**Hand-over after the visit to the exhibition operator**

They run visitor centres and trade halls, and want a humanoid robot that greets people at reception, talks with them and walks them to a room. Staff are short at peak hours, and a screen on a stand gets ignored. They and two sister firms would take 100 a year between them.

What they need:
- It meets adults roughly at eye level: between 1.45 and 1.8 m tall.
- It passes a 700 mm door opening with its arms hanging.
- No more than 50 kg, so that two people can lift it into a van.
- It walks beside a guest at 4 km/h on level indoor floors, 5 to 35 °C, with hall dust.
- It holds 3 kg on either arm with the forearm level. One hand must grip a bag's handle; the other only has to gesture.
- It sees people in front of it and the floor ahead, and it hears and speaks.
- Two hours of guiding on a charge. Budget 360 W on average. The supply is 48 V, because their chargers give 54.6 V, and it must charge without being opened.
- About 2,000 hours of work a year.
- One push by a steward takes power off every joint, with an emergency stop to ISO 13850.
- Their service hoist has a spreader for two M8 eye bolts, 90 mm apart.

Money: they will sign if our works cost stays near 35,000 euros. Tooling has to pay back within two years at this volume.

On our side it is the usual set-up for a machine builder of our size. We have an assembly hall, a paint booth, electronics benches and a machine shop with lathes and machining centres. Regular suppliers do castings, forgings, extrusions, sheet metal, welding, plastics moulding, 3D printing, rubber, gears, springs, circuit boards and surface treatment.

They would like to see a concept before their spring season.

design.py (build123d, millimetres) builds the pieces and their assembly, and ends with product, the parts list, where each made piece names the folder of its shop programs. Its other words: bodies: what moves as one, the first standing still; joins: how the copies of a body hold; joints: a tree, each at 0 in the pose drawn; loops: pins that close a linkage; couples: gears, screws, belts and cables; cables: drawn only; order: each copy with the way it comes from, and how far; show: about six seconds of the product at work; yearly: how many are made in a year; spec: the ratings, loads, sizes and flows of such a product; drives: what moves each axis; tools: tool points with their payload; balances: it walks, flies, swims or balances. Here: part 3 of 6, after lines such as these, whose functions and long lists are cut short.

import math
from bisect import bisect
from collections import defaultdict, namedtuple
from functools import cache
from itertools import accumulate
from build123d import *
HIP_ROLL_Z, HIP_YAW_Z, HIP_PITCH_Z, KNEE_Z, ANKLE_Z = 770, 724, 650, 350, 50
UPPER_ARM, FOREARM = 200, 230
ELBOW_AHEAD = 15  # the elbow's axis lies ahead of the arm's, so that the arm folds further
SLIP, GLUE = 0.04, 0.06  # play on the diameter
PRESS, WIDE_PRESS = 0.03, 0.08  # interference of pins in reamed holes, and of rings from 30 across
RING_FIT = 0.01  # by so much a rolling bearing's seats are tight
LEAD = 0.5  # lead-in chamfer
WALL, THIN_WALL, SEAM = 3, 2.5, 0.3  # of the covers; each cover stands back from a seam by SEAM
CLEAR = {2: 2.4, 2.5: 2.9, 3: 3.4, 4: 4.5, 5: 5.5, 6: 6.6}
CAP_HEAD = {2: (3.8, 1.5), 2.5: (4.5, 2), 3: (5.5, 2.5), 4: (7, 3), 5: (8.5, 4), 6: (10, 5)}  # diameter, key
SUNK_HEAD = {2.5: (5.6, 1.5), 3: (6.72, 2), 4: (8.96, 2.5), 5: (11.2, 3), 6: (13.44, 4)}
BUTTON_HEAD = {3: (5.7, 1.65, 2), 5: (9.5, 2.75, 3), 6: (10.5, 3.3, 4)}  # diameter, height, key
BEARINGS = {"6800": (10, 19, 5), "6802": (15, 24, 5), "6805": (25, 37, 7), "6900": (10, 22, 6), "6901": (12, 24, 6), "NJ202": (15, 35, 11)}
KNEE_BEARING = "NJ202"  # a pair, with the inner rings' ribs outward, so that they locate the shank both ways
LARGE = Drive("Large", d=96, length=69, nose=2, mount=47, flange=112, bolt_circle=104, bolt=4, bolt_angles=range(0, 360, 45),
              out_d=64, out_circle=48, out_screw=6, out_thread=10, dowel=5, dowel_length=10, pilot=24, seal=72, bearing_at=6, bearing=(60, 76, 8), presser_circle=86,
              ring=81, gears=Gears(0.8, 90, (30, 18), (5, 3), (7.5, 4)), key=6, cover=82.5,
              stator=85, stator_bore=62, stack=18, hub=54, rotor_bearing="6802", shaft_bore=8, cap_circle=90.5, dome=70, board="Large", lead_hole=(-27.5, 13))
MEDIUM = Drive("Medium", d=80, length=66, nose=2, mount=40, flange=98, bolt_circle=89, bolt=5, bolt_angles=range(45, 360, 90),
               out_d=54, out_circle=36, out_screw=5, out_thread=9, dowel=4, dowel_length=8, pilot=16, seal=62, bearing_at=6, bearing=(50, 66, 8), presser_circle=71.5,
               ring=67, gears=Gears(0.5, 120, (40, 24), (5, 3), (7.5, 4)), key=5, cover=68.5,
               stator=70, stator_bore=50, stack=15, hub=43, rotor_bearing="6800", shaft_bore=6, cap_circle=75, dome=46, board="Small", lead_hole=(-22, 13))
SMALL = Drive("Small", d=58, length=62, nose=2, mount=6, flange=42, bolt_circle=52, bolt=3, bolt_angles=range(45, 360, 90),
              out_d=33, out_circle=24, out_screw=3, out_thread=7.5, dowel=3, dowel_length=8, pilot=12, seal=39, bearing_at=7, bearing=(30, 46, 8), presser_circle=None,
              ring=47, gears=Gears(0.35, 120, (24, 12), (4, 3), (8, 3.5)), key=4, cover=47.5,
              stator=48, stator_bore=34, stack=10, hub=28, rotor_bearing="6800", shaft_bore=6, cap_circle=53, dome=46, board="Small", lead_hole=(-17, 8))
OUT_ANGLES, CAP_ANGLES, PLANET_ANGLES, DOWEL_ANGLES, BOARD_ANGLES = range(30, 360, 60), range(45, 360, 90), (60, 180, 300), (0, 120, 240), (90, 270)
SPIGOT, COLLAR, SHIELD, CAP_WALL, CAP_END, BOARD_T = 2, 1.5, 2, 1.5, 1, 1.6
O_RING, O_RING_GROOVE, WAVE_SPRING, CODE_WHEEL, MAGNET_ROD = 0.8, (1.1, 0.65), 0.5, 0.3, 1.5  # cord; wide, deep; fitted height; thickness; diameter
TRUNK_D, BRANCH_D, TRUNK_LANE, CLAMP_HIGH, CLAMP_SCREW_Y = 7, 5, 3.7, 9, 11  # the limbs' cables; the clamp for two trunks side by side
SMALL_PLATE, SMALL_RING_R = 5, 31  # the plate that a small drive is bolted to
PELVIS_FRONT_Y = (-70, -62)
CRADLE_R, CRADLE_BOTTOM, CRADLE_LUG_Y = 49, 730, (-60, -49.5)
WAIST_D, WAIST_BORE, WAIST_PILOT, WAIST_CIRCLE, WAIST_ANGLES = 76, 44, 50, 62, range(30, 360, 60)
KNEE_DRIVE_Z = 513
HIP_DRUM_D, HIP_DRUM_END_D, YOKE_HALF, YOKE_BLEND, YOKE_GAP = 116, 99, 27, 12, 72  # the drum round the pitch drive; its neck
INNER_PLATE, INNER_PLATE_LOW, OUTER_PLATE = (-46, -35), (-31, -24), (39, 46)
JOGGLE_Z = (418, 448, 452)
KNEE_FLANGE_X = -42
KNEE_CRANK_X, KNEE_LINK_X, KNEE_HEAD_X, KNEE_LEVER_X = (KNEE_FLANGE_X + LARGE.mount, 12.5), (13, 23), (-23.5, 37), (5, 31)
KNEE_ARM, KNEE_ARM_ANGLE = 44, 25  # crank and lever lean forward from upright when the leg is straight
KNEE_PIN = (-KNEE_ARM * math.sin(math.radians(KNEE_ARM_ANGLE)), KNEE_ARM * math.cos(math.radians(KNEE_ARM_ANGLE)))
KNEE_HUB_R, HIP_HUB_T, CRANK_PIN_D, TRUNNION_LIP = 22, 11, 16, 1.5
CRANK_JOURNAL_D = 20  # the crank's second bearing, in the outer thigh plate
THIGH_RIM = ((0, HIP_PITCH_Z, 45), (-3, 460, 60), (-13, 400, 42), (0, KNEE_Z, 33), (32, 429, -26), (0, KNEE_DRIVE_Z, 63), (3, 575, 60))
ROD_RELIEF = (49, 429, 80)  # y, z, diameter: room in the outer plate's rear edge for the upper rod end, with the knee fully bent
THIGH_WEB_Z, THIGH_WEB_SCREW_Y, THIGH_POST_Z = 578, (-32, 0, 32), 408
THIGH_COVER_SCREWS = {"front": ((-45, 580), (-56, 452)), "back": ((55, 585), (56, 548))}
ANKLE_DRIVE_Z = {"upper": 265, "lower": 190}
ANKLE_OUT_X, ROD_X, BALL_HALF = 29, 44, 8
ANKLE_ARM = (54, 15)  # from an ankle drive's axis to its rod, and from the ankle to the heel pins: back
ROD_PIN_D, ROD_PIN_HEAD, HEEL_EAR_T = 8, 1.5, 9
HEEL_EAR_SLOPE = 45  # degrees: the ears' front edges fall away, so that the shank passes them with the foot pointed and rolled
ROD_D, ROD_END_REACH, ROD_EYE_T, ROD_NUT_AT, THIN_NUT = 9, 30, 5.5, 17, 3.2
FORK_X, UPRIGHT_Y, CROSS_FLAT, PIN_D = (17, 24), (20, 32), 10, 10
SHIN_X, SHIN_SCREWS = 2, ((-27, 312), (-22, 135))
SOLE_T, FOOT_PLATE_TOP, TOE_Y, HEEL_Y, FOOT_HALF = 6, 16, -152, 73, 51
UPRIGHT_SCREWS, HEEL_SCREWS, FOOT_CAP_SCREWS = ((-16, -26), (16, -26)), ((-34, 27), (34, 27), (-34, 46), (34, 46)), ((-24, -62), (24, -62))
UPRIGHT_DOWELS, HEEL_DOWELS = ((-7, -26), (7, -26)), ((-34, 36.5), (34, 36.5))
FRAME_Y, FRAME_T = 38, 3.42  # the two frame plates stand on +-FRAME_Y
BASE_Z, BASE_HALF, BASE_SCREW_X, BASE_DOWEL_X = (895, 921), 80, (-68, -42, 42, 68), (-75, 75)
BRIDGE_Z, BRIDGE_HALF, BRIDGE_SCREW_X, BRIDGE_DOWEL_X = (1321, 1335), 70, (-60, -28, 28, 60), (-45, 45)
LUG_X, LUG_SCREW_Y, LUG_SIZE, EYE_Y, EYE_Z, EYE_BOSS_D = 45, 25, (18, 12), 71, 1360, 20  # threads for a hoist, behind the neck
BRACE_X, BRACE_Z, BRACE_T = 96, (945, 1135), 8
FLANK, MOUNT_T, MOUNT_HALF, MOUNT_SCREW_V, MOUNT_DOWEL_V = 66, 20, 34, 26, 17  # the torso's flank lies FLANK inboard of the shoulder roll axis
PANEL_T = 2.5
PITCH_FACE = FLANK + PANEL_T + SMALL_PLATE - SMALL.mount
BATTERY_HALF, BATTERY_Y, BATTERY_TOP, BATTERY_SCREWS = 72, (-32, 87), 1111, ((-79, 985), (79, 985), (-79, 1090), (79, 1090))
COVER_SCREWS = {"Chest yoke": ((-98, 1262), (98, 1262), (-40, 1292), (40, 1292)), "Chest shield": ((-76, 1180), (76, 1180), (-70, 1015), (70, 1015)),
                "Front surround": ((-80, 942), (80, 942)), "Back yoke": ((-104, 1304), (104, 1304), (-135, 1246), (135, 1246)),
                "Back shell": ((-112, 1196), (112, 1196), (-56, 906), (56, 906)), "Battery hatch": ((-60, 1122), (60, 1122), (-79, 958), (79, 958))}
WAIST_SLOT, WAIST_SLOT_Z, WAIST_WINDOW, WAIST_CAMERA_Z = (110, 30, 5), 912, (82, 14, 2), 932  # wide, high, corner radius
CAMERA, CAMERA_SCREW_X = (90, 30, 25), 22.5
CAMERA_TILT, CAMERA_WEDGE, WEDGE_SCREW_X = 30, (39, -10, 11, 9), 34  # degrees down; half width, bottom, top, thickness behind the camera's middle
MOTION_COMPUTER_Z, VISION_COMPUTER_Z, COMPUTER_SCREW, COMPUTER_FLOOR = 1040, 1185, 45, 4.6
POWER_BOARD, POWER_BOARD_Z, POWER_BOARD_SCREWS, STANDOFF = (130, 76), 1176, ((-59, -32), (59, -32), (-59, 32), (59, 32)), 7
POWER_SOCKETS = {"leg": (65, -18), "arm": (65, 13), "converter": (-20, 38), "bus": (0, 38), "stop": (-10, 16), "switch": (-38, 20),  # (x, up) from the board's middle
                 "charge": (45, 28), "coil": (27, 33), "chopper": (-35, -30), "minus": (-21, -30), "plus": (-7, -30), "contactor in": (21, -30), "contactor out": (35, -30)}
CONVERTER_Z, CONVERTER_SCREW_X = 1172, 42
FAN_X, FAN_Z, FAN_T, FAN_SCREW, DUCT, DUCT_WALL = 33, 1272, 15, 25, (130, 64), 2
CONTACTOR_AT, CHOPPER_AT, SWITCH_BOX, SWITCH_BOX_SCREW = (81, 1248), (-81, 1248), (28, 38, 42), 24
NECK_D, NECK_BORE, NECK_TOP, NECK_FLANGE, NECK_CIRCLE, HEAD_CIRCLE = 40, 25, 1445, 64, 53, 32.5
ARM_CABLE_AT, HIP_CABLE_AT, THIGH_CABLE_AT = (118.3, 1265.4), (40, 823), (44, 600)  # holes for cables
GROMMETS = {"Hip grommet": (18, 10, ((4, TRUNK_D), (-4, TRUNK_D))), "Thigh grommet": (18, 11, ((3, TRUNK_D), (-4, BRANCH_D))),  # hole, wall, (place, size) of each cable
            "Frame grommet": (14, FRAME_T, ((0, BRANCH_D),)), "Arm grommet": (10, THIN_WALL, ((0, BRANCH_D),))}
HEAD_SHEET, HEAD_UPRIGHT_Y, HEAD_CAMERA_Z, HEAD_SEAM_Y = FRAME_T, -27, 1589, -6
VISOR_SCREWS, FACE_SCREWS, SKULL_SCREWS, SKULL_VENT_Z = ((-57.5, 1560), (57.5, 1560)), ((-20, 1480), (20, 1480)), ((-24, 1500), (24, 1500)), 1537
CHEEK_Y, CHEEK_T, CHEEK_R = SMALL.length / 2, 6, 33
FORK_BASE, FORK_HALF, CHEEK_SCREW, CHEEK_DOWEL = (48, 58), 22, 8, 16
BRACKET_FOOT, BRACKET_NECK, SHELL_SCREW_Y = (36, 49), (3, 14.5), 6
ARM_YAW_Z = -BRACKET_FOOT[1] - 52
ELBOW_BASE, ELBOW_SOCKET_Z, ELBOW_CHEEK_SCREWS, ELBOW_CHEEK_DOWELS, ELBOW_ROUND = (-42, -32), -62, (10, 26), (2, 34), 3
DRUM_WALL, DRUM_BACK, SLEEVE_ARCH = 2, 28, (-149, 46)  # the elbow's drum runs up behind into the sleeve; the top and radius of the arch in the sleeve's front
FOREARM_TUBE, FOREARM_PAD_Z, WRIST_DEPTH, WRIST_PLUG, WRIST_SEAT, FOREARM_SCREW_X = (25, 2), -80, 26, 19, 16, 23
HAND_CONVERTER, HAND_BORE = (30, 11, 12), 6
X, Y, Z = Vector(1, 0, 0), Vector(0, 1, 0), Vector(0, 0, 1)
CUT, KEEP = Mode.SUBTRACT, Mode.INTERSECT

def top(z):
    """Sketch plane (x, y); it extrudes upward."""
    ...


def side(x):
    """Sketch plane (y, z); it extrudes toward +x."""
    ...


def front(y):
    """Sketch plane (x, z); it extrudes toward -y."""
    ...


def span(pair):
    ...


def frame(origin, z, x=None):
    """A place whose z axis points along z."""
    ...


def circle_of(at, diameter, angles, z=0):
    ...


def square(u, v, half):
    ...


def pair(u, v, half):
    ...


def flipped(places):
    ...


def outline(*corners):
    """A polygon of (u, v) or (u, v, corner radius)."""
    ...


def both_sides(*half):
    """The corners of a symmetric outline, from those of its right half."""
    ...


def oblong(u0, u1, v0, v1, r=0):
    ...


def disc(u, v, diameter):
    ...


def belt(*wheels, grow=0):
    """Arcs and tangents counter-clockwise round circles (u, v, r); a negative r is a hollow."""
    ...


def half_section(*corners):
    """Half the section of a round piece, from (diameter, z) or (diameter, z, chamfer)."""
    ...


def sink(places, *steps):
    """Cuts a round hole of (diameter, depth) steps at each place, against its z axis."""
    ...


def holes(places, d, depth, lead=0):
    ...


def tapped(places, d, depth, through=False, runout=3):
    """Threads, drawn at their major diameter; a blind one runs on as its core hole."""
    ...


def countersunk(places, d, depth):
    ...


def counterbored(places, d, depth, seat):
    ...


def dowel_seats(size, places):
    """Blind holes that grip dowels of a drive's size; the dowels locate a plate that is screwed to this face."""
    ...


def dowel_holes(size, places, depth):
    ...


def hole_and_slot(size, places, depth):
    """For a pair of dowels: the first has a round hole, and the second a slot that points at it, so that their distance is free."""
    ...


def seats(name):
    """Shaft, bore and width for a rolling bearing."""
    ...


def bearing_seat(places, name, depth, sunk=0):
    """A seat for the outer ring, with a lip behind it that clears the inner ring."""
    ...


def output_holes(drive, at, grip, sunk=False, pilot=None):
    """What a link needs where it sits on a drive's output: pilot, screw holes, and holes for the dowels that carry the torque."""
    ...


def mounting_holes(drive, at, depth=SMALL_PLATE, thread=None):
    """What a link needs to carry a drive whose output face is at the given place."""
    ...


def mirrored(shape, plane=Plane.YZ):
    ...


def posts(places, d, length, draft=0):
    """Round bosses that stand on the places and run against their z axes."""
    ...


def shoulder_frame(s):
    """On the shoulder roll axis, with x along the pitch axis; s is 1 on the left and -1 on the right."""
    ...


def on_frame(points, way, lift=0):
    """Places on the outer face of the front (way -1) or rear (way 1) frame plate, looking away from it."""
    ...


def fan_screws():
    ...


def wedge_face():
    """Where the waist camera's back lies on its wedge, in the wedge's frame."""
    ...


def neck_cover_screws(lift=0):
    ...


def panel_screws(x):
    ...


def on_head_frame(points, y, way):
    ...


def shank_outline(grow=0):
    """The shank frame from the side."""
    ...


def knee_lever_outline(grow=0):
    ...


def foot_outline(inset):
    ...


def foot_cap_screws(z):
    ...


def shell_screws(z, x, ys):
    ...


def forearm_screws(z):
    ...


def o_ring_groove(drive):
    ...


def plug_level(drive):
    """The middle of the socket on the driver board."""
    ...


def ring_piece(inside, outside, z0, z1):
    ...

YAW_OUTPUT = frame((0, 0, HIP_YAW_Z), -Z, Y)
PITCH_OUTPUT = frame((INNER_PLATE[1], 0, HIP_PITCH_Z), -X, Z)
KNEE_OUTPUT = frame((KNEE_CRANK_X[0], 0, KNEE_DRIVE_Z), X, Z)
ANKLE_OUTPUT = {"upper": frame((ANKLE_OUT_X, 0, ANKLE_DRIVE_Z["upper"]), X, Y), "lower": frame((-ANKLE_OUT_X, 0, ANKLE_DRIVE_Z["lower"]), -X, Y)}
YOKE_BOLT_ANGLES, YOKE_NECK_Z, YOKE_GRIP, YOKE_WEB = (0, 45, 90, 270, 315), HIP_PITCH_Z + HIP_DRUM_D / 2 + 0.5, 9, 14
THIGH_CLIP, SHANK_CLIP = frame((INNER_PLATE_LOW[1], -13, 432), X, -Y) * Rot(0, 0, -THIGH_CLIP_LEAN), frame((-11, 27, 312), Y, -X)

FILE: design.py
def make_cradle_pin():
    d, length = BEARINGS["6901"][0], CRADLE_LUG_Y[1] - PELVIS_FRONT_Y[0] - 0.5
    with BuildPart() as pin:
        revolve(half_section((0, 2), (d + 3, 2, LEAD), (d + 3, 0), (d + RING_FIT, 0), (d + RING_FIT, -length, LEAD), (0, -length)))
        tapped([Pos(0, 0, 2)], 5, 8)  # for a puller
    return pin.part


def make_pitch_yoke():
    """The middle of the drum round the hip pitch drive; it flows up into a neck to the yaw drive. Underneath it is open, for the neck's screws."""
    face, r, aside = INNER_PLATE[1] + LARGE.mount, HIP_DRUM_D / 2, YOKE_HALF + YOKE_BLEND
    blend = HIP_PITCH_Z + math.sqrt((r + YOKE_BLEND + 0.2) ** 2 - aside ** 2)
    with BuildPart() as yoke:
        extrude(side(-YOKE_HALF) * belt((0, HIP_PITCH_Z, r), *both_sides((aside, blend, -YOKE_BLEND), (YOKE_HALF - 1, HIP_YAW_Z - 1, 1))), face + YOKE_HALF)
        extrude(side(face) * outline(*both_sides((YOKE_HALF, YOKE_NECK_Z), (YOKE_HALF, HIP_YAW_Z, 1))), YOKE_HALF - face)
        extrude(side(-YOKE_HALF) * oblong(-YOKE_GAP / 2, YOKE_GAP / 2, HIP_PITCH_Z - r, HIP_PITCH_Z), 2 * YOKE_HALF, mode=CUT)
        sink([PITCH_OUTPUT], (HIP_DRUM_D - 7, 0), (HIP_DRUM_D - 7, LARGE.mount - YOKE_WEB), (LARGE.d, LARGE.mount - YOKE_WEB), (LARGE.d, LARGE.mount))
        tapped(flipped(circle_of(PITCH_OUTPUT, LARGE.bolt_circle, YOKE_BOLT_ANGLES, -LARGE.mount)), LARGE.bolt, 9)
        counterbored(circle_of(YAW_OUTPUT, MEDIUM.out_circle, OUT_ANGLES, 34), MEDIUM.out_screw, 34, 34 - YOKE_GRIP)
        holes(flipped([YAW_OUTPUT]), MEDIUM.pilot, 12, LEAD)
        holes(flipped(circle_of(YAW_OUTPUT, MEDIUM.out_circle, DOWEL_ANGLES)), MEDIUM.dowel + 0.02, 34)
    return yoke.part


def make_hip_drum_ring():
    """The drum's inner end. It is pressed onto the drive's nose, and is drawn in the drive's frame."""
    bore, back, end = LARGE.d - SLIP - WIDE_PRESS, INNER_PLATE[1] + YOKE_HALF, -SEAM * 2
    with BuildPart() as ring:
        revolve(half_section((bore, end), (HIP_DRUM_END_D, end), (HIP_DRUM_D, back + 2), (HIP_DRUM_D, back), (bore, back, LEAD)))
    return ring.part


def make_hip_drum_cap():
    """The drum's outer end. It is pressed onto the drive's flange, and hides its screws and plugs."""
    bore, mouth, end = LARGE.flange - WIDE_PRESS, -LARGE.mount, INNER_PLATE[1] - OUTER_PLATE[0] + LEAD
    with BuildPart() as cap:
        revolve(half_section((bore, mouth, LEAD), (HIP_DRUM_D, mouth), (HIP_DRUM_D, end + 6), (HIP_DRUM_END_D, end), (84, end), (84, end + 1.2), (HIP_DRUM_END_D - 2, end + 1.2), (bore, end + 6.5)))
        extrude(top(mouth) * oblong(LARGE.d / 2, HIP_DRUM_D, -9, 9, 3.5), plug_level(LARGE) - TRUNK_D / 2 - 1 - mouth, mode=CUT)  # for the cables
    return cap.part


def web_screws(x, way):
    return [frame((x, y, THIGH_WEB_Z), X * way) for y in THIGH_WEB_SCREW_Y]


def thigh_point(x, z, way):
    return [frame((x, 0, z), X * way)]


def make_left_inner_thigh_plate():
    low, mid, high = JOGGLE_Z
    with BuildPart() as plate:
        extrude(side(INNER_PLATE[0]) * belt(*THIGH_RIM), INNER_PLATE_LOW[1] - INNER_PLATE[0])
        joggle = outline((INNER_PLATE_LOW[0], 300), (INNER_PLATE_LOW[1], 300), (INNER_PLATE_LOW[1], high), (INNER_PLATE[1], high), (INNER_PLATE[1], 700),
                         (INNER_PLATE[0], 700), (INNER_PLATE[0], mid), (INNER_PLATE_LOW[0], low, 10))
        extrude(front(100) * joggle, 200, mode=KEEP)
        add(posts(thigh_point(KNEE_HEAD_X[0], KNEE_Z, 1), 19.5, 1))
        output_holes(LARGE, PITCH_OUTPUT, span(INNER_PLATE))
        holes(thigh_point(INNER_PLATE[0], KNEE_DRIVE_Z, -1), LARGE.flange + 1, KNEE_FLANGE_X - INNER_PLATE[0])
        mounting_holes(LARGE, KNEE_OUTPUT, INNER_PLATE[1] - KNEE_FLANGE_X)
        holes([frame((INNER_PLATE[0], *THIGH_CABLE_AT), -X)], GROMMETS["Thigh grommet"][0], span(INNER_PLATE), LEAD)
        tapped([THIGH_CLIP], 3, 5)
        countersunk(web_screws(INNER_PLATE[0], -1), 5, span(INNER_PLATE))
        countersunk(thigh_point(INNER_PLATE_LOW[0], THIGH_POST_Z, -1) + thigh_point(INNER_PLATE_LOW[0], KNEE_Z, -1), 6, span(INNER_PLATE_LOW))
        holes(thigh_point(KNEE_HEAD_X[0], KNEE_Z, 1), BEARINGS[KNEE_BEARING][0] + 0.03, 2.5)
    return plate.part


def make_right_inner_thigh_plate():
    return mirrored(make_left_inner_thigh_plate())


def make_left_outer_thigh_plate():
    t = span(OUTER_PLATE)
    with BuildPart() as plate:
        extrude(side(OUTER_PLATE[0]) * belt(*THIGH_RIM), t)
        extrude(side(OUTER_PLATE[0]) * disc(*ROD_RELIEF), t, mode=CUT)
        for pocket in (outline((-44, 424, 10), (-12, 424, 10), (24, 489, 8), (-46, 489, 10)), oblong(-46, 46, 537, 564, 10)):  # lightening
            extrude(side(OUTER_PLATE[0]) * pocket, 4, mode=CUT)
        holes(thigh_point(OUTER_PLATE[0], KNEE_DRIVE_Z, -1), CRANK_JOURNAL_D + 2, t, LEAD)
        bearing_seat(thigh_point(OUTER_PLATE[0], HIP_PITCH_Z, -1), "6805", t, sunk=-TRUNNION_LIP)
        countersunk(web_screws(OUTER_PLATE[1], 1), 5, t)
        countersunk(thigh_point(OUTER_PLATE[1], THIGH_POST_Z, 1) + thigh_point(OUTER_PLATE[1], KNEE_Z, 1), 6, t)
        holes(thigh_point(OUTER_PLATE[0], KNEE_Z, -1), BEARINGS[KNEE_BEARING][0] + 0.03, 2)
        counterbored([frame((OUTER_PLATE[1], y, z), X) for y, z in sum(THIGH_COVER_SCREWS.values(), ())], 3, t, 3)
    return plate.part


def make_right_outer_thigh_plate():
    return mirrored(make_left_outer_thigh_plate())


def make_hip_hub():
    """The clamping disc under the six screws on the inside of the hip."""
    with BuildPart() as hub:
        revolve(half_section((30, 0), (86, 0), (86, 2), (68, HIP_HUB_T), (30, HIP_HUB_T, 1)))
        holes(circle_of(Pos(), LARGE.out_circle, OUT_ANGLES, HIP_HUB_T), CLEAR[LARGE.out_screw], HIP_HUB_T)
    return hub.part


def make_thigh_web():
    half = (OUTER_PLATE[0] - INNER_PLATE[1]) / 2
    with BuildPart() as web:
        extrude(top(-6) * oblong(-half, half, -40, 40), 12)
        extrude(top(-6) * oblong(-half + 17, half - 17, -28, 28, 8), 12, mode=CUT)
        tapped([frame((s * half, y, 0), X * s) for s in (1, -1) for y in THIGH_WEB_SCREW_Y], 5, 11)
    return web.part


def spacer(d, length, screw, thread):
    """A round post with a thread in each end."""
    with BuildPart() as post:
        revolve(half_section((0, 0), (d, 0, LEAD), (d, length, LEAD), (0, length)))
        tapped([Pos(0, 0, length), Rot(180, 0, 0)], screw, thread)
    return post.part


def make_thigh_post():
    return spacer(14, OUTER_PLATE[0] - INNER_PLATE_LOW[1], 6, 15)


def make_knee_axle():
    d, inner, outer = seats(KNEE_BEARING)[0], KNEE_HEAD_X[0] - 2.5, OUTER_PLATE[0] + 2
    with BuildPart() as axle:
        revolve(half_section((0, inner), (d, inner, LEAD), (d, KNEE_HEAD_X[1]), (19.5, KNEE_HEAD_X[1]), (19.5, OUTER_PLATE[0]), (d, OUTER_PLATE[0]), (d, outer, LEAD), (0, outer)))
        tapped([Pos(0, 0, outer), Pos(0, 0, inner) * Rot(180, 0, 0)], 6, 13)
    return axle.part


def make_knee_crank():
    """It is milled in one with its pin, and with a journal that passes the link and runs in the outer thigh plate. Its hard coat brings both to size."""
    t, end = span(KNEE_CRANK_X), KNEE_LINK_X[1] + 0.5 - KNEE_CRANK_X[0]
    with BuildPart() as crank:
        extrude(belt((0, 0, LARGE.out_d / 2 + 1), (KNEE_ARM, 0, 14)), t)
        output_holes(LARGE, Rot(0, 0, 180), t, sunk=True, pilot=SPIGOT + 0.3)
        extrude(top(t) * disc(KNEE_ARM, 0, CRANK_PIN_D - 0.03), end - t)
        extrude(top(t) * disc(0, 0, CRANK_JOURNAL_D - 0.03), OUTER_PLATE[1] - KNEE_CRANK_X[1])
        tapped([Pos(KNEE_ARM, 0, end)], 6, 10)
    return crank.part


def make_knee_link():
    length, t = KNEE_DRIVE_Z - KNEE_Z, span(KNEE_LINK_X)
    with BuildPart() as link:
        extrude(belt((0, 0, 10.5), (22, -26, -20), (length - 26, -26, -20), (length, 0, 14), (length - 26, 26, -20), (22, 26, -20)), t)
        holes([Pos(0, 0, t)], PIN_D + 2, t, LEAD)
        holes([Pos(length, 0, t)], CRANK_PIN_D + 2, t, LEAD)
    return link.part


def headed_pin(length, d=PIN_D, head=2, screw=6):
    """A steel pin with a thin head; a screw and washer in its other end hold it."""
    with BuildPart() as pin:
        revolve(half_section((0, head), (d + 3, head, LEAD), (d + 3, 0), (d, 0), (d, -length, LEAD), (0, -length)))
        tapped([Pos(0, 0, -length) * Rot(180, 0, 0)], screw, 10)
    return pin.part


def rod_pin(grip):
    """It is pressed into a crank or a heel ear from behind, and carries a rod end on its plain shank. It ends short, so that the screw clamps the ball."""
    return headed_pin(grip + 2 * BALL_HALF - 0.2, ROD_PIN_D, ROD_PIN_HEAD, 5)


def make_crank_pin():
    return rod_pin(ROD_X - BALL_HALF - ANKLE_OUT_X - ROD_PIN_HEAD)


def make_heel_pin():
    return rod_pin(HEEL_EAR_T)


def make_lever_pin():
    return headed_pin(span(KNEE_LEVER_X))


def make_ankle_pin():
    return headed_pin(2 * FORK_X[1])

def make_left_shank():
    """Knee head with its lever, seats for two drives that face opposite ways, and the ankle fork."""
    upper, lower = ANKLE_DRIVE_Z.values()
    face, pin = ANKLE_OUT_X - SMALL.mount + SMALL_PLATE, (KNEE_PIN[0], KNEE_Z + KNEE_PIN[1])
    with BuildPart() as shank:
        extrude(side(-face) * shank_outline(), face + KNEE_HEAD_X[1])
        extrude(side(KNEE_LEVER_X[0]) * knee_lever_outline(), span(KNEE_LEVER_X))
        from_front = outline((KNEE_HEAD_X[1], 400), (KNEE_LINK_X[1] + 0.5, 400), (KNEE_LINK_X[1] + 0.5, KNEE_Z - 23, 4.5), (KNEE_LINK_X[0] - 0.5, KNEE_Z - 23, 4.5),
                             (KNEE_LINK_X[0] - 0.5, 400), (KNEE_HEAD_X[0], 400), (KNEE_HEAD_X[0], upper - 31), (-face, upper - 31), (-face, 154), (-16, 109, 30), (-FORK_X[1], 78, 20),
                             (-FORK_X[1], 30), (-FORK_X[0], 30), (-FORK_X[0], ANKLE_Z + 38, 8), (FORK_X[0], ANKLE_Z + 38, 8), (FORK_X[0], 30), (FORK_X[1], 30),
                             (FORK_X[1], 78, 20), (16, 109, 30), (face, 154), (face, KNEE_Z - 31), (KNEE_HEAD_X[1], KNEE_Z - 31))
        extrude(front(50) * from_front, 100, mode=KEEP)
        extrude(side(-6) * oblong(-50, 50, upper - 31, upper + 36), -40, mode=CUT)
        extrude(side(6) * oblong(-50, 50, lower - 36, lower + 31), 40, mode=CUT)
        for at in ANKLE_OUTPUT.values():
            holes(flipped([at * Pos(0, 0, -60)]), SMALL.d + 0.4, 60 - SMALL.mount)
            mounting_holes(SMALL, at)
        extrude(side(-face) * oblong(-10, 10, 99, 128, 7), 2 * face, mode=CUT)  # lightening
        for x, way in zip(KNEE_HEAD_X, (-1, 1)):
            bearing_seat(thigh_point(x, KNEE_Z, way), KNEE_BEARING, span(KNEE_HEAD_X) / 2 + 10 * -way)
        holes([frame((KNEE_LEVER_X[1], *pin), X)], PIN_D + 0.02, span(KNEE_LEVER_X))
        bearing_seat([frame((s * FORK_X[1], 0, ANKLE_Z), X * s) for s in (1, -1)], "6900", span(FORK_X))
        for y, z in SHIN_SCREWS:
            counterbored([frame((SHIN_X, -y, z), Y)], 3, -2 * y, -2 * y - 6)
        tapped([SHANK_CLIP], 3, 5)
    return shank.part


def make_right_shank():
    return mirrored(make_left_shank())


def make_ankle_crank():
    t, arm = ROD_X - BALL_HALF - ANKLE_OUT_X, math.hypot(*ANKLE_ARM)
    with BuildPart() as crank:
        extrude(belt((0, 0, 20), (arm, 0, 9)), t)
        output_holes(SMALL, Rot(0, 0, 180), t, sunk=True)
        sink(flipped([Pos(arm, 0, 0)]), (ROD_PIN_D + 3.5, 0), (ROD_PIN_D + 3.5, ROD_PIN_HEAD), (ROD_PIN_D - PRESS, ROD_PIN_HEAD), (ROD_PIN_D - PRESS, t))
    return crank.part


def ankle_rod(which):
    """Both threads are right-handed, so that the rod keeps its length if a nut comes loose."""
    length = ANKLE_DRIVE_Z[which] - ANKLE_Z - 2 * (ROD_NUT_AT + THIN_NUT)
    with BuildPart() as rod:
        add(spacer(ROD_D, length, 6, 13))
        holes([frame((0, ROD_D / 2, 22), Y)], 2.5, ROD_D)  # for a tommy bar
    return rod.part


def make_long_rod():
    return ankle_rod("upper")


def make_short_rod():
    return ankle_rod("lower")


def make_ankle_cross():
    """Its journals, along z, are the roll axis; the pitch pin goes through it along x."""
    journal, end = seats("6900")[0], UPRIGHT_Y[0] + 1 + BEARINGS["6900"][2]
    with BuildPart() as cross:
        half = [(0, end), (journal, end, LEAD), (journal, UPRIGHT_Y[0] + 1), (PIN_D + 3, UPRIGHT_Y[0] + 1), (PIN_D + 3, UPRIGHT_Y[0] - 1), (24, UPRIGHT_Y[0] - 1, 3)]
        revolve(half_section(*half, *((c[0], -c[1], *c[2:]) for c in reversed(half))))
        for s in (1, -1):
            extrude(side(s * CROSS_FLAT) * oblong(-20, 20, -20, 20), s * 5, mode=CUT)
        holes([frame((CROSS_FLAT, 0, 0), X)], PIN_D + 0.02, 2 * CROSS_FLAT)
        tapped([Pos(0, 0, end), Pos(0, 0, -end) * Rot(180, 0, 0)], 6, 10)
    return cross.part


def make_cross_spacer():
    return ring_piece(PIN_D + 0.1, PIN_D + 3, 0, FORK_X[0] + 1 - CROSS_FLAT)


def foot_screws(points, z):
    return [frame((x, y, z), -Z) for x, y in points]


def make_toe_upright():
    with BuildPart() as upright:
        extrude(front(-UPRIGHT_Y[0]) * outline(*both_sides((24, FOOT_PLATE_TOP), (24, FOOT_PLATE_TOP + 14), (15.5, ANKLE_Z - 8, 10), (15.5, ANKLE_Z + 15.5, 15.5))), span(UPRIGHT_Y))
        bearing_seat([frame((0, -UPRIGHT_Y[1], ANKLE_Z), -Y)], "6900", span(UPRIGHT_Y), sunk=5)
        tapped(foot_screws(UPRIGHT_SCREWS, FOOT_PLATE_TOP), 5, 11)
        dowel_seats(MEDIUM, foot_screws(UPRIGHT_DOWELS, FOOT_PLATE_TOP))
    return upright.part


def make_heel_block():
    """The rear bearing of the ankle cross, between two ears for the rods."""
    ear, eye, back, tip = ROD_X - BALL_HALF, ANKLE_Z + ANKLE_ARM[1], 53, ANKLE_ARM[0] + 9
    inner, slope = ear - HEEL_EAR_T, math.radians(HEEL_EAR_SLOPE)
    brow = ANKLE_ARM[0] - 9 * math.tan(slope / 2)
    with BuildPart() as block:
        shape = both_sides((42, FOOT_PLATE_TOP), (42, 32), (ear, 52, 10), (ear, eye + 9), (inner, eye + 9), (inner, 40, 5.7), (15.5, 40, 5.7), (15.5, ANKLE_Z + 15.5, 15.5))
        extrude(front(tip) * outline(*shape), tip - UPRIGHT_Y[0])
        profile = outline((UPRIGHT_Y[0], 0), (back, 0), (back, 37, 20), (tip, 55, 20), (tip, eye + 9, 9), (UPRIGHT_Y[0], eye + 9))
        extrude(side(-50) * profile, 100, mode=KEEP)
        relief = outline((UPRIGHT_Y[0], eye + 9 - (brow - UPRIGHT_Y[0]) * math.tan(slope)), (brow, eye + 9, 9), (tip, eye + 9), (tip, 100), (UPRIGHT_Y[0], 100))
        for s in (1, -1):
            extrude(side(s * (inner - 1)) * relief, s * 20, mode=CUT)
        extrude(front(tip) * oblong(-inner, inner, 24, 100, 6), tip - UPRIGHT_Y[1], mode=CUT)
        bearing_seat([frame((0, UPRIGHT_Y[1], ANKLE_Z), Y)], "6900", span(UPRIGHT_Y), sunk=5)
        holes([frame((s * ear, ANKLE_ARM[0], eye), X * s) for s in (1, -1)], ROD_PIN_D - PRESS, HEEL_EAR_T)
        tapped(foot_screws(HEEL_SCREWS, FOOT_PLATE_TOP), 5, 11)
        dowel_seats(MEDIUM, foot_screws(HEEL_DOWELS, FOOT_PLATE_TOP))
    return block.part


def make_foot_plate():
    t = FOOT_PLATE_TOP - SOLE_T
    with BuildPart() as plate:
        extrude(top(SOLE_T) * foot_outline(3.2), t)
        for s in (1, -1):
            for pocket in (outline((s * 3, -141, 6), (s * 30, -134, 6), (s * 42, -112, 6), (s * 42, -72, 6), (s * 3, -72, 6)), oblong(*sorted((s * 3, s * 42)), -53, -37, 6),
                           oblong(*sorted((s * 3, s * 42)), -15, 15, 6)):
                extrude(top(SOLE_T + 3) * pocket, t, mode=CUT)
        countersunk(foot_screws(UPRIGHT_SCREWS + HEEL_SCREWS, SOLE_T), 5, t)
        counterbored(foot_cap_screws(SOLE_T), 3, t, 6)
        dowel_holes(MEDIUM, foot_screws(UPRIGHT_DOWELS + HEEL_DOWELS, SOLE_T), t)
    return plate.part


def make_sole():
    with BuildPart() as sole:
        extrude(foot_outline(0.5), SOLE_T)
        holes([Pos(x, y, SOLE_T) for x, y in UPRIGHT_SCREWS + HEEL_SCREWS], 12, SOLE_T)  # the foot's screws come out through these
        holes([Pos(x, y, SOLE_T) for x, y in FOOT_CAP_SCREWS], 7, SOLE_T)
    return sole.part


# ================================================================ Torso and head frames
def mount_screws(half=MOUNT_SCREW_V):
    """(x, z) of the screws that hold the shoulder mounts between the frame plates."""
    spots = [(shoulder_frame(s) * Pos(-s * (FLANK + PANEL_T + MOUNT_T / 2 + 2), 0, v)).position for s in (1, -1) for v in (-half, half)]
    return [(p.X, p.Z) for p in spots]


def frame_screws():
    """By the piece that they hold."""
    braces, mounts = [[(s * BRACE_X, z) for z in BRACE_Z] for s in (1, -1)], mount_screws()
    return {"base": [(x, BASE_Z[0] + 8) for x in BASE_SCREW_X], "bridge": [(x, sum(BRIDGE_Z) / 2) for x in BRIDGE_SCREW_X],
            "left brace": braces[0], "right brace": braces[1], "left mount": mounts[:2], "right mount": mounts[2:]}


def frame_dowels():
    """A pair for the base, for the bridge and for each shoulder mount."""
    mounts = mount_screws(MOUNT_DOWEL_V)
    return [[(x, BASE_Z[0] + 8) for x in BASE_DOWEL_X], [(x, sum(BRIDGE_Z) / 2) for x in BRIDGE_DOWEL_X], mounts[:2], mounts[2:]]


def frame_plate(windows, clear, threads):
    shape = outline(*both_sides((BASE_HALF, BASE_Z[0] + 1, 4), (103, 935, 10), (103, 1090, 30), (121, 1190, 30), (150, 1232, 20), (175, 1243, 5), (157, 1311, 5), (BRIDGE_HALF + 20, BRIDGE_Z[1], 10)))
    with BuildPart() as plate:
        extrude(shape, FRAME_T)
        for window in windows:
            extrude(window, FRAME_T, mode=CUT)
        holes([Pos(x, z, FRAME_T) for x, z in sum(frame_screws().values(), [])], CLEAR[4], FRAME_T)
        for dowels in frame_dowels():
            hole_and_slot(SMALL, [Pos(x, z, FRAME_T) for x, z in dowels], FRAME_T)
        holes([Pos(x, z, FRAME_T) for x, z in clear], CLEAR[3], FRAME_T)
        tapped([Pos(x, z, FRAME_T) for x, z in threads], 3, FRAME_T, through=True)
    return plate.part


def cover_screws(*names):
    return [p for name in names for p in COVER_SCREWS[name]]


def make_front_frame_plate():
    windows = [oblong(-36, 36, 1004, 1076, 8), oblong(-36, 36, 1149, 1221, 8), oblong(-80, 80, 1096, 1128, 8), oblong(-68, 68, 952, 984, 8), oblong(-84, 84, 1242, 1280, 8),
               *(oblong(*sorted((s * 56, s * 92)), 1028, 1084, 8) for s in (1, -1)), *(oblong(*sorted((s * 58, s * 108)), 1192, 1230, 8) for s in (1, -1))]
    return frame_plate(windows, cover_screws("Chest yoke", "Chest shield", "Front surround") + pair(0, WAIST_CAMERA_Z, WEDGE_SCREW_X),
                       square(0, MOTION_COMPUTER_Z, COMPUTER_SCREW) + square(0, VISION_COMPUTER_Z, COMPUTER_SCREW))


def camera_screws(depth):
    """From behind into the waist camera, at some depth under its back; in the wedge's frame."""
    return flipped([wedge_face() * Pos(x, 0, -depth) for x, y in pair(0, 0, CAMERA_SCREW_X)])


def make_camera_wedge():
    """It lies on the front frame plate and tilts the waist camera toward the floor."""
    (half, low, high, thick), slope = CAMERA_WEDGE, math.tan(math.radians(CAMERA_TILT))
    with BuildPart() as wedge:
        extrude(side(-half) * outline((low, 0), (high, 0), (high, thick + high * slope), (low, thick + low * slope)), 2 * half)
        counterbored(camera_screws(13), 3, 13, 10)
        tapped(flipped([Pos(x, 0, 0) for x, y in pair(0, 0, WEDGE_SCREW_X)]), 3, 5.5)
    return wedge.part


TORSO_CLIP = on_frame([(88, 1040)], 1)[0]  # for the left leg's cable


def switch_box_screws(at):
    return [(at[0], at[1] + s * SWITCH_BOX_SCREW) for s in (1, -1)]


def make_rear_frame_plate():
    windows = [oblong(-BATTERY_HALF - 1, BATTERY_HALF + 1, BASE_Z[1] - 0.5, BATTERY_TOP + 1, 1), *(disc(x, z, 56) for x, z in pair(0, FAN_Z, FAN_X)),
               *(oblong(*sorted((s * 70, s * 100)), 1152, 1214, 8) for s in (1, -1)), oblong(-30, 30, 1206, 1234, 8),
               *(disc(x, z, GROMMETS["Frame grommet"][0]) for x, z in pair(0, ARM_CABLE_AT[1], ARM_CABLE_AT[0])),
               *(disc(x, z, 7) for x, z in cover_screws("Chest yoke", "Front surround"))]  # a driver reaches those covers' screws through these
    threads = (cover_screws("Back yoke", "Back shell", "Battery hatch") + list(BATTERY_SCREWS) + fan_screws() + pair(0, TORSO_CLIP.position.Z, TORSO_CLIP.position.X) +
               switch_box_screws(CONTACTOR_AT) + switch_box_screws(CHOPPER_AT) + [(x, POWER_BOARD_Z + z) for x, z in POWER_BOARD_SCREWS])
    return frame_plate(windows, pair(0, CONVERTER_Z, CONVERTER_SCREW_X), threads)


def edge_screws(xs, z):
    return [frame((x, way * FRAME_Y, z), Y * way) for x in xs for way in (1, -1)]


def make_torso_base():
    """The battery stands on it; the legs' cables leave the waist through its channel."""
    t = span(BASE_Z)
    with BuildPart() as base:
        extrude(top(BASE_Z[0]) * oblong(-BASE_HALF, BASE_HALF, -FRAME_Y, FRAME_Y), t)
        extrude(top(BASE_Z[0] + 10) * oblong(-BASE_HALF - 1, BASE_HALF + 1, -21, 21), t, mode=CUT)
        sink(flipped([Pos(0, 0, BASE_Z[0])]), (WAIST_PILOT + 1, 0), (WAIST_PILOT, LEAD), (WAIST_PILOT, 3), (40, 3), (40, 10))
        counterbored(circle_of(Pos(), WAIST_CIRCLE, WAIST_ANGLES, BASE_Z[1]), 6, t, t - 10)
        tapped(edge_screws(BASE_SCREW_X, BASE_Z[0] + 8), 4, 10)
        dowel_seats(SMALL, edge_screws(BASE_DOWEL_X, BASE_Z[0] + 8))
    return base.part


def lug_screws(x, lift=0):
    return [Pos(x, s * LUG_SCREW_Y, BRIDGE_Z[1] + lift) for s in (1, -1)]


def make_lifting_lug():
    """It reaches back from the bridge and up through the neck cover, and takes the M8 eye bolt of a hoist. The robot hangs on the two while it is serviced."""
    wide, high = LUG_SIZE
    with BuildPart() as lug:
        extrude(top(BRIDGE_Z[1]) * belt((0, -LUG_SCREW_Y, wide / 2), (0, EYE_Y, EYE_BOSS_D / 2)), high)
        extrude(top(BRIDGE_Z[1]) * disc(0, EYE_Y, EYE_BOSS_D), EYE_Z - BRIDGE_Z[1])
        holes(lug_screws(0, high), CLEAR[6], high)
        tapped([Pos(0, EYE_Y, EYE_Z)], 8, 15)
    return lug.part


def make_shoulder_bridge():
    t = span(BRIDGE_Z)
    with BuildPart() as bridge:
        extrude(top(BRIDGE_Z[0]) * oblong(-BRIDGE_HALF, BRIDGE_HALF, -FRAME_Y, FRAME_Y), t)
        sink([Pos(0, 0, BRIDGE_Z[1])], (33, 0), (32, LEAD), (32, 3), (NECK_BORE, 3), (NECK_BORE, t))
        tapped(circle_of(Pos(), NECK_CIRCLE, CAP_ANGLES, BRIDGE_Z[1]), 4, t, through=True)
        for s in (1, -1):
            tapped(lug_screws(s * LUG_X), 6, t, through=True)
            extrude(top(BRIDGE_Z[0]) * oblong(*sorted((s * 31, s * 56)), -16, 16, 6), t, mode=CUT)
        tapped(edge_screws(BRIDGE_SCREW_X, sum(BRIDGE_Z) / 2), 4, 10)
        dowel_seats(SMALL, edge_screws(BRIDGE_DOWEL_X, sum(BRIDGE_Z) / 2))
        tapped(neck_cover_screws(), 3, 7)
    return bridge.part


def make_torso_brace():
    """A cross between the two frame plates, so that they can't shear past each other."""
    level = span(BRACE_Z) / 2
    upper = [(27, level - 6, 4.5), (FRAME_Y, level - 6), (FRAME_Y, level + 6), (23, level + 6, 2), (0, 12, 4.5)]
    with BuildPart() as brace:
        extrude(outline(*both_sides(*((y, -z, *r) for y, z, *r in reversed(upper)), (4.2, 0, 20), *upper)), BRACE_T)
        tapped([frame((s * FRAME_Y, z, BRACE_T / 2), X * s) for s in (1, -1) for z in (level, -level)], 4, 10)
    return brace.part


SHOULDER_OUTPUT = frame((-PITCH_FACE, 0, 0), X, Y)


def mount_clip(s):
    """On the edge of a shoulder mount that is uppermost on side s."""
    return frame((-77, -20, s * MOUNT_HALF), Z * s, (-5, 6, 0))


def mount_edges(half):
    return [frame((-FLANK - PANEL_T - MOUNT_T / 2 - 2, way * FRAME_Y, v), Y * way) for way in (1, -1) for v in (-half, half)]


def make_shoulder_mount():
    """Drawn on the left, in its shoulder's frame."""
    face = -FLANK - PANEL_T
    with BuildPart() as mount:
        extrude(side(face - MOUNT_T) * oblong(-FRAME_Y, FRAME_Y, -MOUNT_HALF, MOUNT_HALF, 2), MOUNT_T)
        holes([frame((face - MOUNT_T, 0, 0), -X)], SMALL.d + 0.4, MOUNT_T - SMALL_PLATE, LEAD)
        mounting_holes(SMALL, SHOULDER_OUTPUT)
        tapped(mount_edges(MOUNT_SCREW_V), 4, 10)
        dowel_seats(SMALL, mount_edges(MOUNT_DOWEL_V))
        tapped(panel_screws(face) + [mount_clip(1), mount_clip(-1)], 3, 5)
    return mount.part


def make_neck_post():
    high = NECK_TOP - BRIDGE_Z[1]
    with BuildPart() as post:
        revolve(half_section((NECK_BORE, -2.5, LEAD), (32 - SLIP, -2.5, LEAD), (32 - SLIP, 0), (NECK_FLANGE, 0, LEAD), (NECK_FLANGE, 6, LEAD), (NECK_D, 6),
                             (NECK_D, high, LEAD), (NECK_BORE, high, LEAD)))
        holes(circle_of(Pos(), NECK_CIRCLE, CAP_ANGLES, 6), CLEAR[4], 6)
        tapped(circle_of(Pos(), HEAD_CIRCLE, CAP_ANGLES, high), 3, 8)
    return post.part


HEAD_FRAME_HALF, HEAD_FOOT_HALF, HEAD_FRAME_TOP, HEAD_FRAME_BACK, HEAD_BEND_R = 62, 27, 1600, 24, 3.5
HEAD_CABLE_Z, HEAD_CABLE_HOLE = (HEAD_CAMERA_Z - 3, 1467), 12


def head_frame_outline():
    """The upright's corners (x, z) on its right half, from the bend up."""
    return [(HEAD_FOOT_HALF, NECK_TOP + 25), (HEAD_FRAME_HALF, NECK_TOP + 110), (HEAD_FRAME_HALF, HEAD_FRAME_TOP - 33), (32, HEAD_FRAME_TOP)]


def head_frame_holes():
    return [*VISOR_SCREWS, *FACE_SCREWS, *pair(0, HEAD_CAMERA_Z, CAMERA_SCREW_X)]


def make_head_frame():
    """One bend of sheet: its foot lies on the neck post; its upright carries the camera and the shells."""
    y, t, r = HEAD_UPRIGHT_Y, HEAD_SHEET, HEAD_BEND_R
    with BuildPart() as sheet:
        extrude(side(-HEAD_FRAME_HALF) * outline((HEAD_FRAME_BACK, NECK_TOP), (HEAD_FRAME_BACK, NECK_TOP + t), (y + t, NECK_TOP + t, r), (y + t, HEAD_FRAME_TOP),
                                                 (y, HEAD_FRAME_TOP), (y, NECK_TOP, r + t)), 2 * HEAD_FRAME_HALF)
        extrude(front(50) * outline(*both_sides((HEAD_FOOT_HALF, NECK_TOP), *head_frame_outline())), 100, mode=KEEP)
        holes([Pos(0, 0, NECK_TOP + t)], 20, t)
        holes(circle_of(Pos(), HEAD_CIRCLE, CAP_ANGLES, NECK_TOP + t), CLEAR[3], t)
        holes(on_head_frame(head_frame_holes(), y, -1), CLEAR[3], t)
        holes(on_head_frame([(0, z) for z in HEAD_CABLE_Z], y, -1), HEAD_CABLE_HOLE, t)
        tapped(on_head_frame(SKULL_SCREWS, y, -1), 3, t, through=True)
    return sheet.part


def make_power_board():
    with BuildPart() as board:
        extrude(oblong(-POWER_BOARD[0] / 2, POWER_BOARD[0] / 2, -POWER_BOARD[1] / 2, POWER_BOARD[1] / 2, 3), BOARD_T)
        holes([Pos(x, y, BOARD_T) for x, y in POWER_BOARD_SCREWS], 3.2, BOARD_T)
        pegs = [(POWER_SOCKETS[limb][0] - back, aside - POWER_SOCKETS[limb][1]) for limb, back, aside in (("leg", 8.1, 5.7), ("leg", 8.1, -5.7), ("arm", 6.6, 0))]  # of the limbs' sockets
        holes([Pos(s * x, y, BOARD_T) for x, y in pegs for s in (1, -1)], 3, BOARD_T)
    return board.part


# ================================================================ Arms
ROLL_OUTPUT, RING_Y = frame((0, -CHEEK_Y, 0), -Y, X), SMALL.mount - CHEEK_Y
ARM_YAW_OUTPUT = frame((0, 0, ARM_YAW_Z), -Z, Y)
ELBOW_OUTPUT = frame((CHEEK_Y, 0, 0), X, Z)
SHOULDER_ROLL_SEAT = frame(ROLL_OUTPUT.position, -Y, -Z)


def shoulder_cheek_outline():
    return belt((0, 0, CHEEK_R), (1 - FORK_BASE[1], FORK_HALF - 1, 1), (1 - FORK_BASE[1], 1 - FORK_HALF, 1))


def shoulder_cheek_screws(y, half=CHEEK_SCREW):
    return [frame((-sum(FORK_BASE) / 2, y, s * half), Y) for s in (1, -1)]


def make_shoulder_fork():
    """Base and front cheek, drawn on the left; the pitch drive turns it, and the roll drive's output is bolted to the cheek."""
    with BuildPart() as fork:
        extrude(front(CHEEK_Y + 1) * shoulder_cheek_outline(), 2 * CHEEK_Y + 1 + CHEEK_T)
        half = [(50, 50), (-FORK_BASE[0] - 21, 50), (-FORK_BASE[0], 15)]  # the base's corners are bevelled for the arm
        extrude(front(CHEEK_Y + 1) * outline(*half, *((x, -z) for x, z in reversed(half))), 2 * CHEEK_Y + 1, mode=CUT)
        add(posts(flipped([SHOULDER_OUTPUT]), SMALL.out_d + 3, PITCH_FACE - FORK_BASE[1]))
        output_holes(SMALL, SHOULDER_OUTPUT, PITCH_FACE - FORK_BASE[0])
        output_holes(SMALL, ROLL_OUTPUT, CHEEK_T, sunk=True)
        tapped(shoulder_cheek_screws(CHEEK_Y + 1), 4, 11)
        dowel_seats(SMALL, shoulder_cheek_screws(CHEEK_Y + 1, CHEEK_DOWEL))
    return fork.part


def cheek_clip(s):
    """On the edge of a shoulder cheek that is uppermost on side s."""
    return frame((-45, CHEEK_Y + 1 + CHEEK_T / 2, s * (FORK_HALF + 1)), Z * s, -X)


def make_shoulder_cheek():
    with BuildPart() as cheek:
        extrude(front(CHEEK_Y + 1 + CHEEK_T) * shoulder_cheek_outline(), CHEEK_T)
        for s in (1, -1):
            extrude(front(CHEEK_Y + 1 + CHEEK_T) * oblong(-70, -33, *sorted((s * (FORK_HALF + 1), s * 50)), 6), CHEEK_T, mode=CUT)
        bearing_seat([frame((0, CHEEK_Y + 1, 0), -Y)], "6802", CHEEK_T)
        countersunk(shoulder_cheek_screws(CHEEK_Y + 1 + CHEEK_T), 4, CHEEK_T)
        dowel_holes(SMALL, shoulder_cheek_screws(CHEEK_Y + 1 + CHEEK_T, CHEEK_DOWEL), CHEEK_T)
        tapped([cheek_clip(1), cheek_clip(-1)], 3, 5)
    return cheek.part


def ring_outline(ahead, grow=0):
    """Round a drive and down to a bracket's foot. Hollows lie where the ring meets its neck; at the elbow its back runs straight."""
    r, (near, far) = SMALL_RING_R, BRACKET_FOOT
    x = r + bool(ahead)
    z = -math.sqrt((r + 8.5) ** 2 - (x - ahead) ** 2)
    if ahead:
        return belt((ahead, 0, r), (5 - DRUM_BACK, -near - 1, 5), (5 - DRUM_BACK, -far - 9, 5), (19, -far - 9, 5), (x, z, -8), grow=grow)
    return belt((0, 0, r), (-x, z, -8), (-23, -far, 1), (23, -far, 1), (x, z, -8))


def arm_bracket(ahead):
    """A ring for one drive's face, along y, on a foot that is bolted to the round part below. ahead: the ring's offset along x."""
    r, (near, far) = SMALL_RING_R, BRACKET_FOOT
    with BuildPart() as bracket:
        extrude(top(-far) * outline(*both_sides((19, 1 - r), (r - 1, -15, 6), (r - 1, r - 1, 22 if not ahead else 28))), far - near)
        extrude(front(RING_Y) * (ring_outline(ahead) & oblong(-50, 50, -near, 50)).face(), SMALL_PLATE)
        mounting_holes(SMALL, Pos(ahead, 0, 0) * ROLL_OUTPUT)
        holes(flipped([Pos(0, 0, -far)]), SMALL.dome + 0.1, far - near, LEAD)
    return bracket.part


def foot_holes():
    near, far = BRACKET_FOOT
    holes(circle_of(Pos(), SMALL.cap_circle, CAP_ANGLES, -near), CLEAR[3], far - near)


def make_shoulder_bracket():
    (near, far), (thick, half) = BRACKET_FOOT, BRACKET_NECK
    with BuildPart() as bracket:
        add(arm_bracket(0))
        neck = outline(*both_sides((half + 8, -near - 1), (half + 8, -near), (half, -near, 8), (half, -20))) - disc(0, 0, SMALL.d + 0.6)
        extrude(front(RING_Y + thick) * neck.face(), thick)  # it thickens the neck under the drive
        holes(flipped([Pos(0, 0, -far)]), SMALL.dome + 0.1, far - near)
        foot_holes()
        extrude(top(-BRACKET_FOOT[1]) * oblong(-10, 10, 0, 40), span(BRACKET_FOOT), mode=CUT)  # for the cables
        tapped(shell_screws(-sum(BRACKET_FOOT) / 2, SMALL_RING_R - 1, (-SHELL_SCREW_Y, SHELL_SCREW_Y)), 3, 5)
    return bracket.part


ELBOW_BRACKET_AT = frame((0, 0, -UPPER_ARM), -Z, -Y)


def make_elbow_bracket():
    with BuildPart() as bracket:
        add(arm_bracket(ELBOW_AHEAD))
        extrude(top(-BRACKET_FOOT[1]) * oblong(-40, -10, 22, 40, 8), span(BRACKET_FOOT), mode=CUT)  # for the cable
        foot_holes()
        tapped([ELBOW_BRACKET_AT.inverse() * p for p in shell_screws(-UPPER_ARM + sum(BRACKET_FOOT) / 2, SMALL_RING_R - 1, [SHELL_SCREW_Y])], 3, 5)
    return bracket.part


def make_elbow_drum():
    """It closes the elbow from the bracket's ring to the far cheek, and hides the drive, its plug and the cables. It is drawn in the bracket's frame."""
    length = CHEEK_Y - RING_Y
    with BuildPart() as drum:
        extrude(front(CHEEK_Y) * (ring_outline(ELBOW_AHEAD) & oblong(-50, 50, SEAM - BRACKET_FOOT[0], 50)).face(), length)
        extrude(front(CHEEK_Y - 1.5) * ring_outline(ELBOW_AHEAD, GLUE / 2 - DRUM_WALL), length, mode=CUT)
        holes([frame((ELBOW_AHEAD, CHEEK_Y, 0), Y)], SMALL.d + 1, 11)  # round the heads of the cap's screws
    return drum.part


def make_arm_spool():
    """The turning part of the upper arm: a cup on the yaw drive's output."""
    length, floor = UPPER_ARM - BRACKET_FOOT[1] + ARM_YAW_Z, 6
    with BuildPart() as spool:
        revolve(half_section((0, 0), (40, 0), (SMALL.d + 2, 22), (SMALL.d + 2, length, LEAD), (SMALL.dome, length), (SMALL.dome, length + 2, LEAD), (42, length + 2, 0.3),
                             (42, 22), (34, floor), (0, floor)))
        output_holes(SMALL, Pos(), floor)
        tapped(circle_of(Pos(), SMALL.cap_circle, CAP_ANGLES, length), 3, 9)
    return spool.part


def elbow_cheek_outline():
    """As round as the drum, and running on into the forearm."""
    return belt((0, 0, SMALL_RING_R), (-2, ELBOW_BASE[0] + 4, 4), (ELBOW_AHEAD + 22, ELBOW_BASE[0] + 4, 4))


def elbow_cheek_screws(x, ys=ELBOW_CHEEK_SCREWS):
    return [frame((x, y, sum(ELBOW_BASE) / 2 + 1), -X) for y in ys]


def make_elbow_fork():
    """Base, output cheek and the socket of the forearm's tube."""
    with BuildPart() as fork:
        extrude(side(-CHEEK_Y - 1) * elbow_cheek_outline(), 2 * CHEEK_Y + 1 + CHEEK_T)
        fillet(fork.faces().sort_by(Axis.X)[-1].edges(), ELBOW_ROUND)
        extrude(side(-CHEEK_Y - 1) * outline((-50, -50), (-2, -50), (-2, ELBOW_BASE[1]), (50, ELBOW_BASE[1]), (50, 50), (-50, 50)), 2 * CHEEK_Y + 1, mode=CUT)
        add(posts([Pos(0, ELBOW_AHEAD, ELBOW_BASE[0])], FOREARM_TUBE[0] + 8, ELBOW_BASE[0] - ELBOW_SOCKET_Z))
        sink(flipped([Pos(0, ELBOW_AHEAD, ELBOW_SOCKET_Z)]), (FOREARM_TUBE[0] + 1.1, 0), (FOREARM_TUBE[0] + 0.1, LEAD), (FOREARM_TUBE[0] + 0.1, 26), (18, 26), (18, 30))
        output_holes(SMALL, ELBOW_OUTPUT, CHEEK_T, sunk=True)
        tapped(elbow_cheek_screws(-CHEEK_Y - 1), 4, 9)
        dowel_seats(SMALL, elbow_cheek_screws(-CHEEK_Y - 1, ELBOW_CHEEK_DOWELS))
        holes(forearm_screws(ELBOW_BASE[1]), CLEAR[3], span(ELBOW_BASE))
    return fork.part


def make_elbow_cheek():
    with BuildPart() as cheek:
        extrude(side(-CHEEK_Y - 1 - CHEEK_T) * elbow_cheek_outline(), CHEEK_T)
        fillet(cheek.faces().sort_by(Axis.X)[0].edges(), ELBOW_ROUND)
        bearing_seat([frame((-CHEEK_Y - 1, 0, 0), X)], "6802", CHEEK_T)
        countersunk(elbow_cheek_screws(-CHEEK_Y - 1 - CHEEK_T), 4, CHEEK_T)
        dowel_holes(SMALL, elbow_cheek_screws(-CHEEK_Y - 1 - CHEEK_T, ELBOW_CHEEK_DOWELS), CHEEK_T)
    return cheek.part


def make_forearm_tube():
    """From the wrist's end at z = 0 up into the elbow fork."""
    d, wall = FOREARM_TUBE
    with BuildPart() as tube:
        extrude(disc(0, 0, d) - disc(0, 0, d - 2 * wall), FOREARM + WRIST_DEPTH + ELBOW_SOCKET_Z + 26)
        holes([frame((0, -d / 2, WRIST_DEPTH / 2), -Y)], CLEAR[4], wall + 1)
    return tube.part


def make_wrist_plug():
    """It is glued into the tube's end and takes the hand's screw; a hand's cable runs through it."""
    d = FOREARM_TUBE[0] - 2 * FOREARM_TUBE[1] - 0.2
    with BuildPart() as plug:
        revolve(half_section((HAND_BORE, 0), (d, 0, LEAD), (d, WRIST_PLUG, LEAD), (HAND_BORE, WRIST_PLUG)))
        tapped([frame((0, -d / 2, WRIST_DEPTH / 2), -Y)], 4, d / 2, through=True)
    return plug.part


# ================================================================ Bought parts, drawn simply
def key_socket(key, z, depth):
    extrude(top(z) * outline(*((key / math.sqrt(3) * math.cos(k * math.pi / 3), key / math.sqrt(3) * math.sin(k * math.pi / 3)) for k in range(6))), -depth, mode=CUT)


@cache
def screw(kind, d, length):
    tip = [(d, -length), (0, -length)]
    with BuildPart() as piece:
        if kind == "Screw":
            head, key = CAP_HEAD[d]
            revolve(half_section((0, d), (head, d), (head, 0), (d, 0), *tip))
            key_socket(key, d, 0.55 * d)
        elif kind == "Sunk screw":
            head, key = SUNK_HEAD[d]
            revolve(half_section((0, 0), (head, 0), (d, (d - head) / 2), *tip))
            key_socket(key, 0, 0.44 * d)
        elif kind == "Button screw":
            head, high, key = BUTTON_HEAD[d]
            revolve(half_section((0, high), (0.5 * head, high), (0.9 * head, 0.42 * high), (head, 0.15 * high), (head, 0), (d, 0), *tip))
            key_socket(key, high, 0.6 * high)
        else:
            revolve(half_section((0, 2.4), (3.6, 2.4), (5.5, 1.4), (5.5, 0), (d, 0), (d, 2.3 - length), (0.6, -length), (0, -length)))
            for turn in (0, 90):
                extrude(top(2.4) * Rot(0, 0, turn) * oblong(-1.4, 1.4, -0.3, 0.3), -1.2, mode=CUT)
    return piece.part


def dowel(d, length):
    with BuildPart() as pin:
        revolve(half_section((0, 0), (d, 0, 0.1 * d), (d, length, 0.1 * d), (0, length)))
    return pin.part

def bearing_ring(name, outer):
    bore, outside, width = BEARINGS[name]
    seat, race = (outside, bore + 0.38 * (outside - bore)) if outer else (bore, bore + 0.32 * (outside - bore))
    with BuildPart() as ring:
        revolve(half_section((race, 0), (seat, 0, 0.25), (seat, width, 0.25), (race, width)))
    return ring.part


def o_ring(drive):
    d, r = o_ring_groove(drive)[0], O_RING / 2
    with BuildPart() as ring:
        revolve(half_section(*((x, z, 0.6 * r) for x, z in ((d, -r), (d + 4 * r, -r), (d + 4 * r, r), (d, r)))))
    return ring.part
